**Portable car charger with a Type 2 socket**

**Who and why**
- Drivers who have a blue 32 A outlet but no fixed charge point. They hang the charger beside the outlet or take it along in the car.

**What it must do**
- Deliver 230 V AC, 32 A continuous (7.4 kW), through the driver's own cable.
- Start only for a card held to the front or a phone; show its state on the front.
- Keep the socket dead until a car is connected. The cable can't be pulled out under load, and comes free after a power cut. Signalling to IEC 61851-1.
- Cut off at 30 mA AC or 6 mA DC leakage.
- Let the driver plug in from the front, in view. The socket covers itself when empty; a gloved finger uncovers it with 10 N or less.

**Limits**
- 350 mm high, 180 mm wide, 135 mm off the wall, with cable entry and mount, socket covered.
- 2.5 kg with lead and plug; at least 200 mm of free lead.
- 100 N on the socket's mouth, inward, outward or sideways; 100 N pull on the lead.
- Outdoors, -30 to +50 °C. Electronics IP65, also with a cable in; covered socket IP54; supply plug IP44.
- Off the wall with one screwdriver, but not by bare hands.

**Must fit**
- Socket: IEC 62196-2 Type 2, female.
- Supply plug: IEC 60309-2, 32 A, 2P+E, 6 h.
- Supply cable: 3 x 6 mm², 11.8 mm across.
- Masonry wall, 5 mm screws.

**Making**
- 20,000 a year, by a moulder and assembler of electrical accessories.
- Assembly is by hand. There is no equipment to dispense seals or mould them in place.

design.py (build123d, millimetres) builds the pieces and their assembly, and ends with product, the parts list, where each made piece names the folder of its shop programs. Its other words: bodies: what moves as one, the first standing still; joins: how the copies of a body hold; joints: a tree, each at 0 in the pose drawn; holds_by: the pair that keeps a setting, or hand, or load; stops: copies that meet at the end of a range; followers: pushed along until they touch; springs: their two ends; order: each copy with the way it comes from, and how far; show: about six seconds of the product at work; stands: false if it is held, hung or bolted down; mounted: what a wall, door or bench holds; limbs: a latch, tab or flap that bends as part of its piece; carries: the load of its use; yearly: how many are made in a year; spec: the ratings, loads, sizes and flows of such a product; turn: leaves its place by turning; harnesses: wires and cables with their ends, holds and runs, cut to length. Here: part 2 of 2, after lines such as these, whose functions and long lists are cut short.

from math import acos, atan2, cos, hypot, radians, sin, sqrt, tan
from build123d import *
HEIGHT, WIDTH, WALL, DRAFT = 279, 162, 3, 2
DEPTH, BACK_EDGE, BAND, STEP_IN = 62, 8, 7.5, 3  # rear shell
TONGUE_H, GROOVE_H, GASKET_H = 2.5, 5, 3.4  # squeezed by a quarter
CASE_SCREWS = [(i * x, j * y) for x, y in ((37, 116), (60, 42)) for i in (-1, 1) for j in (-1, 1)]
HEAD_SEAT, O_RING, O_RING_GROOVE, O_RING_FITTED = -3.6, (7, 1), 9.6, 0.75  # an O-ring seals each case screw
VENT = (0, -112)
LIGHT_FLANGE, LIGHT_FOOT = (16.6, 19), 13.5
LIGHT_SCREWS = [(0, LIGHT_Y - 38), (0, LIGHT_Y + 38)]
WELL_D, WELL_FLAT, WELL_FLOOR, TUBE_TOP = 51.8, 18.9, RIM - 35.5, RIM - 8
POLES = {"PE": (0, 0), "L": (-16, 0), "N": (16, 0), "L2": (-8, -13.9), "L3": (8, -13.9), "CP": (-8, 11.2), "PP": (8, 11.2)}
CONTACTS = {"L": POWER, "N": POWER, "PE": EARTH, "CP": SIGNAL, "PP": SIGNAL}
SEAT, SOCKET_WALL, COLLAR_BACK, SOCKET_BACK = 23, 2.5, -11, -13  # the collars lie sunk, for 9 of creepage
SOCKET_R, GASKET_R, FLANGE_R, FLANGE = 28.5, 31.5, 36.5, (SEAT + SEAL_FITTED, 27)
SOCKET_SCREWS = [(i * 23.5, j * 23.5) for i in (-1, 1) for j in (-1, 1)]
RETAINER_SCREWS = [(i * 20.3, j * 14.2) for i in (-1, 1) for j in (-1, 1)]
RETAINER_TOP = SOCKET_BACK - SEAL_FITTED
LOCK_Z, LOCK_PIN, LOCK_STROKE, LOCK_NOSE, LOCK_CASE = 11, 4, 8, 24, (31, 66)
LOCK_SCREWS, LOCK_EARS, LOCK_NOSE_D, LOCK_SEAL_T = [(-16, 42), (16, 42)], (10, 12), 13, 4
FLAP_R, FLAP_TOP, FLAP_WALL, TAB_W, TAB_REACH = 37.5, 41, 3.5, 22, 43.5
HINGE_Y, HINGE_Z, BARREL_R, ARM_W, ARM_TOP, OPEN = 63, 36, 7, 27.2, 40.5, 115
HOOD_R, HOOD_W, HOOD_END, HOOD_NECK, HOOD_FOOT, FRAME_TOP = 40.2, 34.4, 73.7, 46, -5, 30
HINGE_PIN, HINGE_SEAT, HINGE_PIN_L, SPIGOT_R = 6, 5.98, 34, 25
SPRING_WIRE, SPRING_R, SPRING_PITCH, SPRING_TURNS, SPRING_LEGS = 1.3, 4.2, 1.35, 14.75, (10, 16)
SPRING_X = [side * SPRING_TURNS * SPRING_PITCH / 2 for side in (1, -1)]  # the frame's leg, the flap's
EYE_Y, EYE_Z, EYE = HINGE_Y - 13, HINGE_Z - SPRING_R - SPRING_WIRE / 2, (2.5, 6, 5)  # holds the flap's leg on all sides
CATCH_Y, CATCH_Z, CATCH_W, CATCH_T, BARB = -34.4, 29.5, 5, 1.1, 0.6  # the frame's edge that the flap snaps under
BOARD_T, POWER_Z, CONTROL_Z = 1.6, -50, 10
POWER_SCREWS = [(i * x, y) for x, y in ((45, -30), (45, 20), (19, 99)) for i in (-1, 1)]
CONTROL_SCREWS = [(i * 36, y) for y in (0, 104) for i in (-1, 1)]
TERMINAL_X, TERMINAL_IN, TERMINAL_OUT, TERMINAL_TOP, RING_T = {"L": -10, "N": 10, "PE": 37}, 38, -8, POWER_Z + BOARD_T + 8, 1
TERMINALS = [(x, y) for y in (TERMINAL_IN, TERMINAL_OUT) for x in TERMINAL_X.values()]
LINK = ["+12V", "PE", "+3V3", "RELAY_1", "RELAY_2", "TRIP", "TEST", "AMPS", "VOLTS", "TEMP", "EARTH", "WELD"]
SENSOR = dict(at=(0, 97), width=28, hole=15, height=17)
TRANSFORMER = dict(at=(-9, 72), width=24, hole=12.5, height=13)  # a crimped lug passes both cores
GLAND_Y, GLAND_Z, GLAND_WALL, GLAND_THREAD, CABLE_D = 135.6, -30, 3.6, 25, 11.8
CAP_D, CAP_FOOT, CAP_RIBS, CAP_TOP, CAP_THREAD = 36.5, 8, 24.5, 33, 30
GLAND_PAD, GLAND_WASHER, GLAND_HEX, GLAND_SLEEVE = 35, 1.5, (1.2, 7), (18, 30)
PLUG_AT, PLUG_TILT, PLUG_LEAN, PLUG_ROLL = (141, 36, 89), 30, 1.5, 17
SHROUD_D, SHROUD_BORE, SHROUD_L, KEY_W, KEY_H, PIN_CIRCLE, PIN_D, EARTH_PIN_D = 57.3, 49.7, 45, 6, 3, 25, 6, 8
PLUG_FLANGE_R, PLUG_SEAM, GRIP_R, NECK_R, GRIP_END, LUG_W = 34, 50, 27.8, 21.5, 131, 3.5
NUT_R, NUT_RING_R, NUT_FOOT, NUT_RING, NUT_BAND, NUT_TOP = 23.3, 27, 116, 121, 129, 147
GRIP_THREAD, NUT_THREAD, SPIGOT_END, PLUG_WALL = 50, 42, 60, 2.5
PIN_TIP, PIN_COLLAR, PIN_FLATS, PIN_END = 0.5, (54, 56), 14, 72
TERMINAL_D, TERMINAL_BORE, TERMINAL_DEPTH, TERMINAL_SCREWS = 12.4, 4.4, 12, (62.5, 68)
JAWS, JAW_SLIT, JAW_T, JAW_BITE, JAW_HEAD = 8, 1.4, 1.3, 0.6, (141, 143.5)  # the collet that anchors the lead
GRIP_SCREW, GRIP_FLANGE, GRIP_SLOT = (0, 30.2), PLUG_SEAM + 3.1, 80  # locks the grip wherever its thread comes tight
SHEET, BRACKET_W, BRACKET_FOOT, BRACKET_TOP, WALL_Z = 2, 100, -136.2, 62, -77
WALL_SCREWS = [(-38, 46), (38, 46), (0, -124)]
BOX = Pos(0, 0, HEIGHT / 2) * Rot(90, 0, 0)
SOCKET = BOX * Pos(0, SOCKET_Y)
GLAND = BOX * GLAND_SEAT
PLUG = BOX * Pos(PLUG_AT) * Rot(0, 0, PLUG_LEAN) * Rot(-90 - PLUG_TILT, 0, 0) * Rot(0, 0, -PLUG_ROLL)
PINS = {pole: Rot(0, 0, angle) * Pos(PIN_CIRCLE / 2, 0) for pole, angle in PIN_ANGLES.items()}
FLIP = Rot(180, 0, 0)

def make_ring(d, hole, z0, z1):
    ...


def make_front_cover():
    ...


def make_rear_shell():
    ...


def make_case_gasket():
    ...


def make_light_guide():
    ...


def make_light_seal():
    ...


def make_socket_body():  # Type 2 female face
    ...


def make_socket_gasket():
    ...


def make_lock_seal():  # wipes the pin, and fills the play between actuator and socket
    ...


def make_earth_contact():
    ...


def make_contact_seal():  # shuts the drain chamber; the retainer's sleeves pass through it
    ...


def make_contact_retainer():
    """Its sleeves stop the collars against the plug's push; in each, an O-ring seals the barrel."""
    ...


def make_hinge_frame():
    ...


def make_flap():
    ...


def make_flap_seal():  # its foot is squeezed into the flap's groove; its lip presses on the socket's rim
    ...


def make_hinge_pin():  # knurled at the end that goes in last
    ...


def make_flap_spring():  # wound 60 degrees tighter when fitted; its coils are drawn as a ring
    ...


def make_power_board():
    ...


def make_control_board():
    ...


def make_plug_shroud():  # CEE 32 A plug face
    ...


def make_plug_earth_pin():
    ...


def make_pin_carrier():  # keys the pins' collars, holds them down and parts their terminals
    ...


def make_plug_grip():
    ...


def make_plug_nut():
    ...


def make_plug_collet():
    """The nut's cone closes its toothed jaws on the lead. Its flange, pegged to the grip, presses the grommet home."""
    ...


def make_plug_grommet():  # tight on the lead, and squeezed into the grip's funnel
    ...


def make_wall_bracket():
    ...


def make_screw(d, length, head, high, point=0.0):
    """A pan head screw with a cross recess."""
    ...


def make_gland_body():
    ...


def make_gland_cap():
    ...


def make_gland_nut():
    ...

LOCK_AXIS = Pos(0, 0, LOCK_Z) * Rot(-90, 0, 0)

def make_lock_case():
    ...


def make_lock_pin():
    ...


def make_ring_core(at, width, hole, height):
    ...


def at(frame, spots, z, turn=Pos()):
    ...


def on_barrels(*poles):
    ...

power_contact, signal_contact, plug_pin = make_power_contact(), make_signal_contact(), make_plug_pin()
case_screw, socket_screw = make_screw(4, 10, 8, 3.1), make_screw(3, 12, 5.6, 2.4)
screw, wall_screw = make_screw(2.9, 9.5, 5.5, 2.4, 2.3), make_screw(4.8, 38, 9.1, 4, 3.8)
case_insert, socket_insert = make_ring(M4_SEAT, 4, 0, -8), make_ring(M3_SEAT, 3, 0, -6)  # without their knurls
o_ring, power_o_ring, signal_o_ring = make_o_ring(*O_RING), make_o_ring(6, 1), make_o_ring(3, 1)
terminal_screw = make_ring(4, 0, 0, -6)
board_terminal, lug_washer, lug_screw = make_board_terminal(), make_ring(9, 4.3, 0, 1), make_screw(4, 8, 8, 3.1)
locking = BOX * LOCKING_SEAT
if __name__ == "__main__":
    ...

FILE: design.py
    screw_places = (at(BOX, LIGHT_SCREWS, LIGHT_FLANGE[0], FLIP) + at(SOCKET, RETAINER_SCREWS, RETAINER_TOP - SOCKET_WALL, FLIP)
                    + at(SOCKET, LOCK_SCREWS, LOCK_EARS[0], FLIP) + at(BOX, CONTROL_SCREWS, CONTROL_Z, FLIP)
                    + at(BOX, POWER_SCREWS, POWER_Z + BOARD_T) + at(PLUG, [(0, 0)], PIN_COLLAR[1] + PLUG_WALL))
    assembly = Compound(children=[
        BOX * make_rear_shell(),  # Rear shell-1
        BOX * make_front_cover(),  # Front cover-1
        BOX * Pos(0, 0, -GROOVE_H) * make_case_gasket(),  # Case gasket-1
        *[place * case_insert for place in at(BOX, CASE_SCREWS, 0, FLIP) + [locking]],  # Case insert
        *[place * o_ring for place in at(BOX, CASE_SCREWS, -O_RING_FITTED / 2)],  # O-ring
        *[place * power_o_ring for place in on_barrels("L", "N", "PE")],  # Power O-ring
        *[place * signal_o_ring for place in on_barrels("CP", "PP")],  # Signal O-ring
        *[place * case_screw for place in at(BOX, CASE_SCREWS, HEAD_SEAT, FLIP) + [locking * Pos(0, 0, SHEET)]],  # Case screw
        *[place * screw for place in screw_places],  # Tapping screw
        BOX * Pos(*VENT, WALL - DEPTH) * make_ring(12, 0, 0, 0.3),  # Vent membrane-1
        BOX * make_light_guide(),  # Light guide-1
        BOX * Pos(0, 0, LIGHT_FLANGE[1]) * make_light_seal(),  # Light seal-1
        SOCKET * make_socket_body(),  # Socket body-1
        SOCKET * Pos(0, 0, SEAT) * make_socket_gasket(),  # Socket gasket-1
        *[SOCKET * Pos(POLES[pole]) * power_contact for pole in ("L", "N")],  # Power contact
        SOCKET * make_earth_contact(),  # Earth contact-1
        *[SOCKET * Pos(POLES[pole]) * signal_contact for pole in ("CP", "PP")],  # Signal contact
        SOCKET * Pos(0, 0, RETAINER_TOP) * make_contact_seal(),  # Contact seal-1
        SOCKET * make_contact_retainer(),  # Contact retainer-1
        *[place * socket_insert for place in at(SOCKET, SOCKET_SCREWS, SEAT)],  # Socket insert
        *[place * socket_screw for place in at(SOCKET, SOCKET_SCREWS, FRAME_TOP)],  # Socket screw
        SOCKET * make_hinge_frame(),  # Hinge frame-1
        SOCKET * make_flap(),  # Flap-1
        SOCKET * make_flap_seal(),  # Flap seal-1
        SOCKET * Pos(0, HINGE_Y, HINGE_Z) * make_flap_spring(),  # Flap spring-1
        SOCKET * Pos(-HINGE_PIN_L / 2, HINGE_Y, HINGE_Z) * Rot(0, 90, 0) * make_hinge_pin(),  # Hinge pin-1
        SOCKET * make_lock_case(),  # Lock actuator-1
        SOCKET * make_lock_pin(),  # Lock pin-1
        SOCKET * LOCK_AXIS * Pos(0, 0, LOCK_NOSE - LOCK_SEAL_T) * make_lock_seal(),  # Lock seal-1
        BOX * Pos(0, 0, CONTROL_Z) * make_control_board(),  # Control board-1
        BOX * Pos(0, 0, POWER_Z) * make_power_board(),  # Power board-1
        BOX * Pos(0, 0, POWER_Z + BOARD_T) * make_ring_core(**SENSOR),  # Leakage sensor-1
        BOX * Pos(0, 0, POWER_Z + BOARD_T) * make_ring_core(**TRANSFORMER),  # Current transformer-1
        *[place * board_terminal for place in at(BOX, TERMINALS, TERMINAL_TOP)],  # Board terminal
        *[place * lug_washer for place in at(BOX, TERMINALS, TERMINAL_TOP + RING_T)],  # Lug washer
        *[place * lug_screw for place in at(BOX, TERMINALS, TERMINAL_TOP + RING_T + 1)],  # Lug screw
        GLAND * make_gland_body(),  # Gland body-1
        GLAND * make_gland_cap(),  # Gland cap-1
        GLAND * make_gland_nut(),  # Gland nut-1
        GLAND * make_ring(19, CABLE_D, *GLAND_SLEEVE),  # Gland sleeve-1
        GLAND * make_ring(31, GLAND_THREAD, 0, GLAND_WASHER),  # Gland washer-1
        PLUG * make_plug_shroud(),  # Plug shroud-1
        *[PLUG * PINS[pole] * plug_pin for pole in ("L", "N")],  # Plug pin
        PLUG * PINS["PE"] * make_plug_earth_pin(),  # Plug earth pin-1
        *[PLUG * pin * Pos(TERMINAL_D / 2, 0, z) * Rot(0, 90, 0) * terminal_screw for pin in PINS.values() for z in TERMINAL_SCREWS],  # Terminal screw
        PLUG * make_pin_carrier(),  # Pin carrier-1
        PLUG * make_plug_grip(),  # Plug grip-1
        PLUG * Pos(*GRIP_SCREW, GRIP_FLANGE) * make_screw(2.2, 9.5, 4.2, 1.8, 1.8),  # Grip screw-1
        PLUG * make_plug_grommet(),  # Plug grommet-1
        PLUG * make_plug_collet(),  # Plug collet-1
        PLUG * Rot(0, 0, PLUG_ROLL) * make_plug_nut(),  # Plug nut-1
        BOX * make_wall_bracket(),  # Wall bracket-1
        *[place * wall_screw for place in at(BOX, WALL_SCREWS, WALL_Z + SHEET)],  # Wall screw
    ])


def point(frame, x, y, z):
    return [round(v, 2) for v in (frame * Pos(x, y, z)).position]


def way(frame, x, y, z):
    return [round(v, 4) for v in (frame * Pos(x, y, z)).position - frame.position]


def copies(name, last, first=1):
    return [f"{name}-{n}" for n in range(first, last + 1)]


def made(material, finish, *names, **more):
    return {name: {"folder": name.lower().replace(" ", "_"), "material": material, "finish": finish, **more} for name in names}


def thread(male, d, pitch, start, end):
    return {"male": male, "d": d, "pitch": pitch, "from": [0, 0, start], "to": [0, 0, end]}


def put(names, side, travel):
    return {"put": [names] if isinstance(names, str) else names, "from": side, "travel": travel}


FRONT, BACK, UP, DOWN, RIGHT = [0, -1, 0], [0, 1, 0], [0, 0, 1], [0, 0, -1], [1, 0, 0]
TO_LEAD, GLAND_OUT, GLAND_IN = way(PLUG, 0, 0, 1), way(GLAND, 0, 0, 1), way(GLAND, 0, 0, -1)
THREADS = {"Plug shroud": [thread(True, GRIP_THREAD, 1.5, PLUG_SEAM, SPIGOT_END)],
           "Plug grip": [thread(False, GRIP_THREAD, 1.5, PLUG_SEAM, SPIGOT_END + 2), thread(True, NUT_THREAD, 1.5, NUT_FOOT + 2, GRIP_END)],
           "Plug nut": [thread(False, NUT_THREAD, 1.5, NUT_RING, NUT_TOP - PLUG_WALL)]}
TERMINAL_THREADS = [{"male": False, "d": 4, "pitch": 0.7, "from": [TERMINAL_D / 2, 0, z], "to": [0, 0, z]} for z in TERMINAL_SCREWS]
ACTUATOR = "socket lock actuator 12 V 3 W, 8 mm stroke, with position switch and cold-worked stainless pin, yield at least 400 MPa"
CABLE_GLAND = "cable gland M25x1.5 IP68, 9 to 16 mm"
SPRING = SOCKET * Pos(0, HINGE_Y, HINGE_Z)
ON_BOARD = ["Leakage sensor-1", "Current transformer-1", *copies("Board terminal", 6)]
COLOURS = {"L": "brown", "N": "blue", "PE": "green-yellow"}
AMPS = {"L": 32, "N": 32, "PE": 0}


def via(*spots):
    return [point(BOX, *spot) for spot in spots]


def sleeved(*run):
    return {"via": list(run), "cover": "white sleeve"}


def terminal(number, out, **more):
    return {"on": f"Board terminal-{number}", "by": "ring M4", "at": point(BOX, *TERMINALS[number - 1], TERMINAL_TOP), "out": out, "row": FRONT,
            "after": "@plug", **more}


def barrel(copy, pole):  # the contact's own barrel is the ferrule: it is crimped on the bare wire before it is loaded
    return {"on": copy, "by": "ferrule", "at": point(SOCKET, *POLES[pole], CONTACTS[pole]["tail"]), "out": BACK}


LEAD = {  # its lugs are crimped on the bench; in the plug the earth core is longest, and parts last
    "name": "Supply lead", "after": "Terminal screw-6",
    "ends": {**{f"pin {pole}": {"on": copy, "by": "ferrule", "at": point(PLUG * PINS[pole], 0, 0, PIN_END - 5), "out": TO_LEAD}
                for pole, copy in zip(COLOURS, ("Plug pin-1", "Plug pin-2", "Plug earth pin-1"))},
             "plug": {"by": "strip", "at": point(PLUG, 0, 0, NUT_FOOT + 3), "along": TO_LEAD},
             "box": {"by": "strip", "at": point(GLAND, 0, 0, -11), "along": GLAND_IN, "after": "@plug"},
             **{pole: terminal(n, UP) for n, pole in enumerate(COLOURS, 1)}},
    "holds": {"collet": {"by": "Plug collet-1", "at": point(PLUG, 0, 0, JAW_HEAD[0] + 0.5), "along": TO_LEAD, "after": "Plug nut-1"},
              "gland": {"by": "Gland sleeve-1", "at": point(GLAND, 0, 0, sum(GLAND_SLEEVE) / 2), "along": GLAND_IN, "after": "@plug"}},
    "runs": [["pin L", 49, "plug"], ["pin N", 49, "plug"],
             ["pin PE", 59, *(point(PLUG, *spot) for spot in ((-5, 7, 85), (-13, 5, 95), (-7, 8, 105))), "plug"],
             ["plug", 22.5, "collet", 270, *via((134, 207, -4), (113, 236, -19), (69, 251, -30), (24, 233, -33), (3, 198, -32)), "gland", 35, "box"],
             {"via": ["box", 77, *via((-3.2, 97, -31.5), (-8.5, 72, -35.5)), "L"], "dressed": True},
             {"via": ["box", 77, *via((3.2, 97, -31.5), (10, 62, -38)), "N"], "dressed": True},
             {"via": ["box", 91, *via((14, 109, -28), (30, 94, -29), (37, 62, -38)), "PE"], "dressed": True}],
    "cables": [{"kind": "3x6 silicone cable", "d": CABLE_D, "from": "plug", "to": "box",
                "cores": [[pole, pole, pole, colour, AMPS[pole]] for pole, colour in COLOURS.items()]}],
    "wires": [[pole, *ends, f"6 mm2 silicone {colour}", AMPS[pole]] for pole, colour in COLOURS.items()
              for ends in ((f"pin {pole}.1", f"plug.{pole}"), (f"box.{pole}", f"{pole}.1"))],
}
OUTLET = [{  # long enough for the cover to lie at the shell's right; the lugs are crimped once the wires are through the retainer
    "name": f"Socket wire {pole}", "after": copy,
    "ends": {"board": terminal(n, DOWN, fitted_in_place=True), "socket": barrel(copy, pole)},
    "runs": [["board", length, *via(*loop), "socket"]],
    "wires": [[net, "board.1", "socket.1", f"6 mm2 silicone {COLOURS[pole]}", AMPS[pole]]],
} for n, pole, net, copy, length, loop in (
    (4, "L", "L_OUT", "Power contact-1", 240, [(-28, -50, -46), (-50, -76, -52), (-32, -100, -54), (-8, -117, -54), (18, -108, -54), (20, -80, -54), (-4, -70, -53)]),
    (5, "N", "N_OUT", "Power contact-2", 195, [(26, -48, -46), (50, -72, -51), (42, -98, -50), (20, -116, -46), (6, -104, -46)]),
    (6, "PE", "PE", "Earth contact-1", 195, [(44, -52, -38), (52, -80, -36), (28, -103, -34), (6, -122, -35), (-12, -110, -42), (-6, -94, -46)]))]
# The low-voltage wires run in insulating sleeve, their second insulation from the mains.
PILOT_WIRES = {
    "name": "Pilot wires", "after": "Signal contact-2",
    "ends": {"board": {"board": "Control board-1", "ref": "J2", "after": "Tapping screw-12", "fitted_in_place": True},
             "CP": barrel("Signal contact-1", "CP"), "PP": barrel("Signal contact-2", "PP")},
    "holds": {"fork": {"at": point(BOX, -4, -48, -22), "along": DOWN}},
    "runs": [sleeved("board", 85, "fork"), sleeved("fork", 33, "CP"), sleeved("fork", 36, "PP")],
    "wires": [["CP", "board.1", "CP.1", "0.5 mm2 white", 0.02], ["PP", "board.2", "PP.1", "0.5 mm2 violet", 0.01]],
}
LOCK_LEAD = {
    "name": "Lock lead", "after": "Tapping screw-12",
    "ends": {"board": {"board": "Control board-1", "ref": "J3"},
             "lock": {"on": "Lock actuator-1", "by": "lead", "at": point(SOCKET, 0, LOCK_CASE[1] - 6, LOCK_Z - 8.5), "out": BACK, "row": RIGHT, "pitch": 1.6}},
    "runs": [sleeved("board", 90, "lock")],
    "wires": [[net, f"board.{n}", f"lock.{n}", f"AWG24 {colour}", 0.25]
              for n, (net, colour) in enumerate((("LOCK_A", "red"), ("LOCK_B", "orange"), ("LOCKED", "yellow"), ("GND", "black")), 1)],
}
BOARD_LINK = {
    "name": "Board link", "after": "Lug screw-6",
    "ends": {"power": {"board": "Power board-1", "ref": "J7", "keyed": "wired pin to pin: either end fits"},
             "control": {"board": "Control board-1", "ref": "J1"}},
    "runs": [sleeved("power", 175, *via((24, 92, -12), (-6, 72, -12), (0, 44, -14), (22, 31, -18)), "control")],
    "wires": [["PE>GND" if net == "PE" else net, f"power.{n}", f"control.{n}", "AWG26 " + {1: "red", 2: "black"}.get(n, "white"), 0.7 if n < 3 else 0.01]
              for n, net in enumerate(LINK, 1)],
}

product = {
    "name": "Portable EV charger with Type 2 socket",
    "yearly": 20000,
    "pieces": {
        **made("PC V0", "#3b3b3c plastic", "Front cover", "Rear shell"),
        **made("PC V0", "#141414 plastic", "Hinge frame", "Flap"),
        **made("PC", "#14b4f5 clear", "Light guide"),
        **made("PA6-GF30 V0", "black plastic", "Socket body", "Contact retainer", "Pin carrier"),
        **made("silicone", "black rubber", "Case gasket", "Flap seal"),  # 40 Shore A
        **made("foam", "black rubber", "Light seal", "Socket gasket", "Contact seal", "Lock seal"),  # closed-cell V0 silicone sponge
        **made("phosphor bronze", "silver", "Power contact", "Earth contact", "Signal contact"),
        **made("stainless spring steel 301", "stainless steel", "Flap spring"),
        **made("stainless steel 304", "stainless steel", "Hinge pin"),
        **made("FR4", "green", "Power board"),
        **made("FR4", "white", "Control board"),
        **made("PA6-GF30 V0", "#0553d6 plastic", "Plug shroud", threads=THREADS["Plug shroud"]),
        **made("PA6 V0", "#0553d6 plastic", "Plug grip", threads=THREADS["Plug grip"]),
        **made("PA6 V0", "#e4e4e4 plastic", "Plug nut", threads=THREADS["Plug nut"]),
        **made("PA6 V0", "#e4e4e4 plastic", "Plug collet"),
        **made("brass C260", "nickel", "Plug pin", "Plug earth pin", threads=TERMINAL_THREADS),
        **made("rubber EPDM", "black rubber", "Plug grommet"),
        **made("galvanised steel DX51D", "zinc steel", "Wall bracket"),
        "Case insert": {"bought": "knurled heat-set insert M4x8 for a 5.6 hole", "finish": "brass", "material": "brass C360", "grams": 1,
                        "threads": [thread(False, 4, 0.7, 0, -8)]},
        "Case screw": {"bought": "ISO7045 M4x10 A2", "finish": "stainless steel"},
        "Socket insert": {"bought": "INSERT M3x6"},
        "Socket screw": {"bought": "ISO7045 M3x12 A2", "finish": "stainless steel"},
        "Tapping screw": {"bought": "TAPPING 2.9x9.5"},
        "Grip screw": {"bought": "TAPPING 2.2x9.5 A2", "finish": "stainless steel"},
        "Terminal screw": {"bought": "ISO4026 M4x6"},
        "Lug washer": {"bought": "conical spring washer DIN 6796 M4", "finish": "zinc steel", "material": "spring steel", "grams": 0.4},  # drawn pressed flat
        "Lug screw": {"bought": "ISO7045 M4x8"},
        "Board terminal": {"bought": "solder-in screw terminal M4, 50 A", "finish": "tin", "material": "brass C360", "grams": 6,
                           "threads": [thread(False, 4, 0.7, 0, POWER_Z + BOARD_T - TERMINAL_TOP)]},
        "Wall screw": {"bought": "TAPPING 4.8x38 A2", "finish": "stainless steel"},  # their wall plugs aren't drawn
        "O-ring": {"bought": "ORING 7x1", "finish": "black rubber", "material": "rubber EPDM"},
        "Power O-ring": {"bought": "ORING 6x1", "finish": "black rubber", "material": "rubber EPDM"},
        "Signal O-ring": {"bought": "ORING 3x1", "finish": "black rubber", "material": "rubber EPDM"},
        "Vent membrane": {"bought": "self-adhesive vent 12 mm, ePTFE on polyester fabric", "finish": "white plastic", "material": "fabric", "grams": 0.1},
        "Lock actuator": {"bought": ACTUATOR, "finish": "black plastic", "material": "PA6-GF30", "grams": 30},
        "Lock pin": {"bought": ACTUATOR, "finish": "stainless steel", "material": "stainless steel 304", "grams": 5},
        "Leakage sensor": {"bought": "residual current sensor 30 mA AC, 6 mA DC, 12 V 0.1 W", "finish": "black plastic", "material": "PBT-GF30 V0", "grams": 20},
        "Current transformer": {"bought": "current transformer 40 A, 2000:1", "finish": "black plastic", "material": "PBT-GF30 V0", "grams": 10},
        "Gland body": {"bought": CABLE_GLAND, "finish": "black plastic", "material": "PA6", "grams": 14,
                       "threads": [thread(True, GLAND_THREAD, 1.5, GLAND_HEX[0], -10.8), thread(True, CAP_THREAD, 1.5, GLAND_HEX[1], CAP_RIBS - 2)]},
        "Gland cap": {"bought": CABLE_GLAND, "finish": "#1c1c1c plastic", "material": "PA6", "grams": 9, "threads": [thread(False, CAP_THREAD, 1.5, CAP_FOOT, CAP_RIBS)]},
        "Gland sleeve": {"bought": CABLE_GLAND, "finish": "black rubber", "material": "rubber EPDM", "grams": 2},
        "Gland washer": {"bought": "sealing washer M25", "finish": "black rubber", "material": "rubber EPDM", "grams": 0.5},
        "Gland nut": {"bought": "polyamide locknut M25x1.5", "finish": "black plastic", "material": "PA6", "grams": 3,
                      "threads": [thread(False, GLAND_THREAD, 1.5, -GLAND_WALL - 6, -GLAND_WALL)]},
    },
    "bodies": {"box": ["Rear shell-1"], "flap": ["Flap-1", "Flap seal-1"], "bolt": ["Lock pin-1"]},
    "joins": [
        *[[insert, "Front cover-1", "press"] for insert in copies("Case insert", 8) + copies("Socket insert", 4)],  # knurled and heat-set
        ["Case insert-9", "Rear shell-1", "press"],  # knurled and heat-set
        ["Vent membrane-1", "Rear shell-1", "glue"],
        ["Flap seal-1", "Flap-1", "press"],  # stretched by 2%, and its foot squeezed by 25% between the groove's walls
        ["Hinge pin-1", "Hinge frame-1", "press"],
        *[[copy, "Power board-1", "solder"] for copy in ON_BOARD],
    ],
    "joints": [
        {"name": "flap", "type": "hinge", "on": "box", "moves": "flap", "at": point(SPRING, 0, 0, 0), "axis": [-1, 0, 0], "range": [0, OPEN],
         "holds_by": ["catch", "Hinge frame-1"]},
        {"name": "lock", "type": "slide", "on": "box", "moves": "bolt", "at": point(SOCKET, 0, LOCK_NOSE, LOCK_Z), "axis": DOWN,
         "range": [0, LOCK_STROKE], "holds_by": ["Lock pin-1", "Lock actuator-1"]},
    ],
    "stops": [
        {"joint": "flap", "at": 0, "between": ["Flap seal-1", "Socket body-1"]},
        {"joint": "flap", "at": OPEN, "between": ["Flap-1", "Hinge frame-1"]},
        *[{"joint": "lock", "at": end, "between": ["Lock pin-1", "Lock actuator-1"]} for end in (0, LOCK_STROKE)],
    ],
    "limbs": [{"name": "catch", "of": "Flap-1", "box": [[-CATCH_W, -FLAP_R, FLANGE[1]], [CATCH_W, CATCH_Y + 2, HINGE_Z - 0.5]],
               "at": point(SOCKET, 0, CATCH_Y + 0.8, HINGE_Z - 0.5), "axis": RIGHT, "range": [0, 9]}],
    "followers": [{"joint": "catch", "between": ["catch", "Hinge frame-1"], "toward": -1}],
    "springs": [{"copy": "Flap spring-1", "from": ["box", point(SPRING, SPRING_X[0], -SPRING_R, -SPRING_LEGS[0])],
                 "to": ["flap", point(SPRING, SPRING_X[1], -SPRING_LEGS[1], -SPRING_R)]}],
    "harnesses": [LEAD, *OUTLET, PILOT_WIRES, LOCK_LEAD, BOARD_LINK],
    "order": [
        {"group": "socket", "steps": [
            {"put": ["Socket body-1"]},
            put(copies("Power contact", 2) + ["Earth contact-1"] + copies("Signal contact", 2), BACK, 50),
            put(copies("Power O-ring", 3) + copies("Signal O-ring", 2), BACK, 20),
            put("Contact seal-1", BACK, 20), put("Contact retainer-1", BACK, 20), put(copies("Tapping screw", 6, 3), BACK, 15)]},
        {"group": "lid", "steps": [
            {"put": ["Flap-1"]}, put("Flap seal-1", BACK, 10),
            {"put": ["Flap spring-1"], "turn": {"at": point(SOCKET, 0, EYE_Y + EYE[1] / 2, EYE_Z), "axis": [-1, 0, 0], "angle": 25},
             "path": [way(SOCKET * Rot(-25, 0, 0), 0, 8, 0), [0, 20, 0]]}]},
        {"group": "lock", "steps": [{"put": ["Lock actuator-1", "Lock pin-1"]}, put("Lock seal-1", DOWN, 6)]},
        {"group": "front", "steps": [
            {"put": ["Front cover-1"]}, put(copies("Case insert", 8), BACK, 12), put(copies("Socket insert", 4), FRONT, 20),
            put("Light seal-1", BACK, 25), put("Light guide-1", BACK, 40), put(copies("Tapping screw", 2), BACK, 30),
            put("Socket gasket-1", FRONT, 15), put("@socket", FRONT, 65), put("Hinge frame-1", FRONT, 20),
            put(copies("Socket screw", 4), FRONT, 20), put("@lid", FRONT, 25), put("Hinge pin-1", RIGHT, 40),
            {"put": ["@lock"], "path": [[0, 0, 4], [0, 50, 0]]}, put(copies("Tapping screw", 8, 7), BACK, 25),
            put("Control board-1", BACK, 45), put(copies("Tapping screw", 12, 9), BACK, 25)]},
        {"group": "plug", "steps": [  # nut, collet, grommet and grip are slid onto the lead before it is wired
            {"put": ["Plug shroud-1"]}, put(copies("Plug pin", 2) + ["Plug earth pin-1"], TO_LEAD, 65),
            put("Pin carrier-1", TO_LEAD, 25), put("Tapping screw-19", TO_LEAD, 30),
            *[put(copies("Terminal screw", 2 * n + 2, 2 * n + 1), way(PLUG * pin, 1, 0, 0), 25) for n, pin in enumerate(PINS.values())],
            put("Plug grip-1", TO_LEAD, 30), put("Grip screw-1", TO_LEAD, 12), put("Plug grommet-1", TO_LEAD, 20),
            put("Plug collet-1", TO_LEAD, 20), put("Plug nut-1", TO_LEAD, 35)]},
        {"group": "charger", "steps": [
            {"put": ["Rear shell-1"]}, put("Case insert-9", DOWN, 12), put("Vent membrane-1", FRONT, 65),
            put("Gland washer-1", GLAND_OUT, 10), put("Gland body-1", GLAND_OUT, 20), put("Gland nut-1", GLAND_IN, 12),
            put("Gland sleeve-1", GLAND_OUT, 15), put("Gland cap-1", GLAND_OUT, 30),  # left loose until the lead is in
            {"group": "power", "steps": [{"put": ["Power board-1"]}, put(ON_BOARD, FRONT, 10)]},
            put("@power", FRONT, 55), put(copies("Tapping screw", 18, 13), FRONT, 60), put("@plug", UP, 130),
            put("Case gasket-1", FRONT, 10), put(copies("O-ring", 8), FRONT, 10),
            put(copies("Lug washer", 6), FRONT, 50), put(copies("Lug screw", 6), FRONT, 50), put("@front", FRONT, 45), put(copies("Case screw", 8), BACK, 75)]},
        {"put": ["Wall bracket-1"]}, put(copies("Wall screw", 3), FRONT, 45),
        {"put": ["@charger"], "path": [[0, 0, 18], [0, -40, 0]]}, put("Case screw-9", DOWN, 15),
    ],
    "show": [{"light": True, "seconds": 1}, {"move": {"flap": OPEN}, "seconds": 1.5}, {"move": {"lock": LOCK_STROKE}, "seconds": 1},
             {"move": {"lock": 0}, "seconds": 1}, {"move": {"flap": 0}, "seconds": 1.5}],
    "carries": [{"on": ["Socket body-1"], "newtons": 100}],  # a charging cable that hangs from the socket, and a tug on it
    "stands": False,
    "mounted": ["Wall bracket-1", *copies("Wall screw", 3)],
    # IP65 is the box, sealed behind the contacts; the drained socket is IP54 when shut, the CEE plug IP44, and the building's breaker clears the 1.5 kA
    "spec": {"volts": 230, "amps": 32, "hz": 50, "watts": 7400, "watts_lost": 10, "ka": 1.5, "ip": "IP65", "grams": 1850,
             "loads": [{"on": "Socket body-1", "newtons": 100, "way": side} for side in (BACK, FRONT, RIGHT)],  # plugging in and out, a tug sideways
             "mates": [["Socket body-1", "type 2 female", point(SOCKET, 0, 0, TUBE_TOP), FRONT],
                       ["Plug shroud-1", "CEE 32 3 plug", point(PLUG, 0, 0, SHROUD_L), way(PLUG, 0, 0, -1)],
                       ["Rear shell-1", "gland hole M25", point(GLAND, 0, 0, 0), GLAND_OUT]]},
}
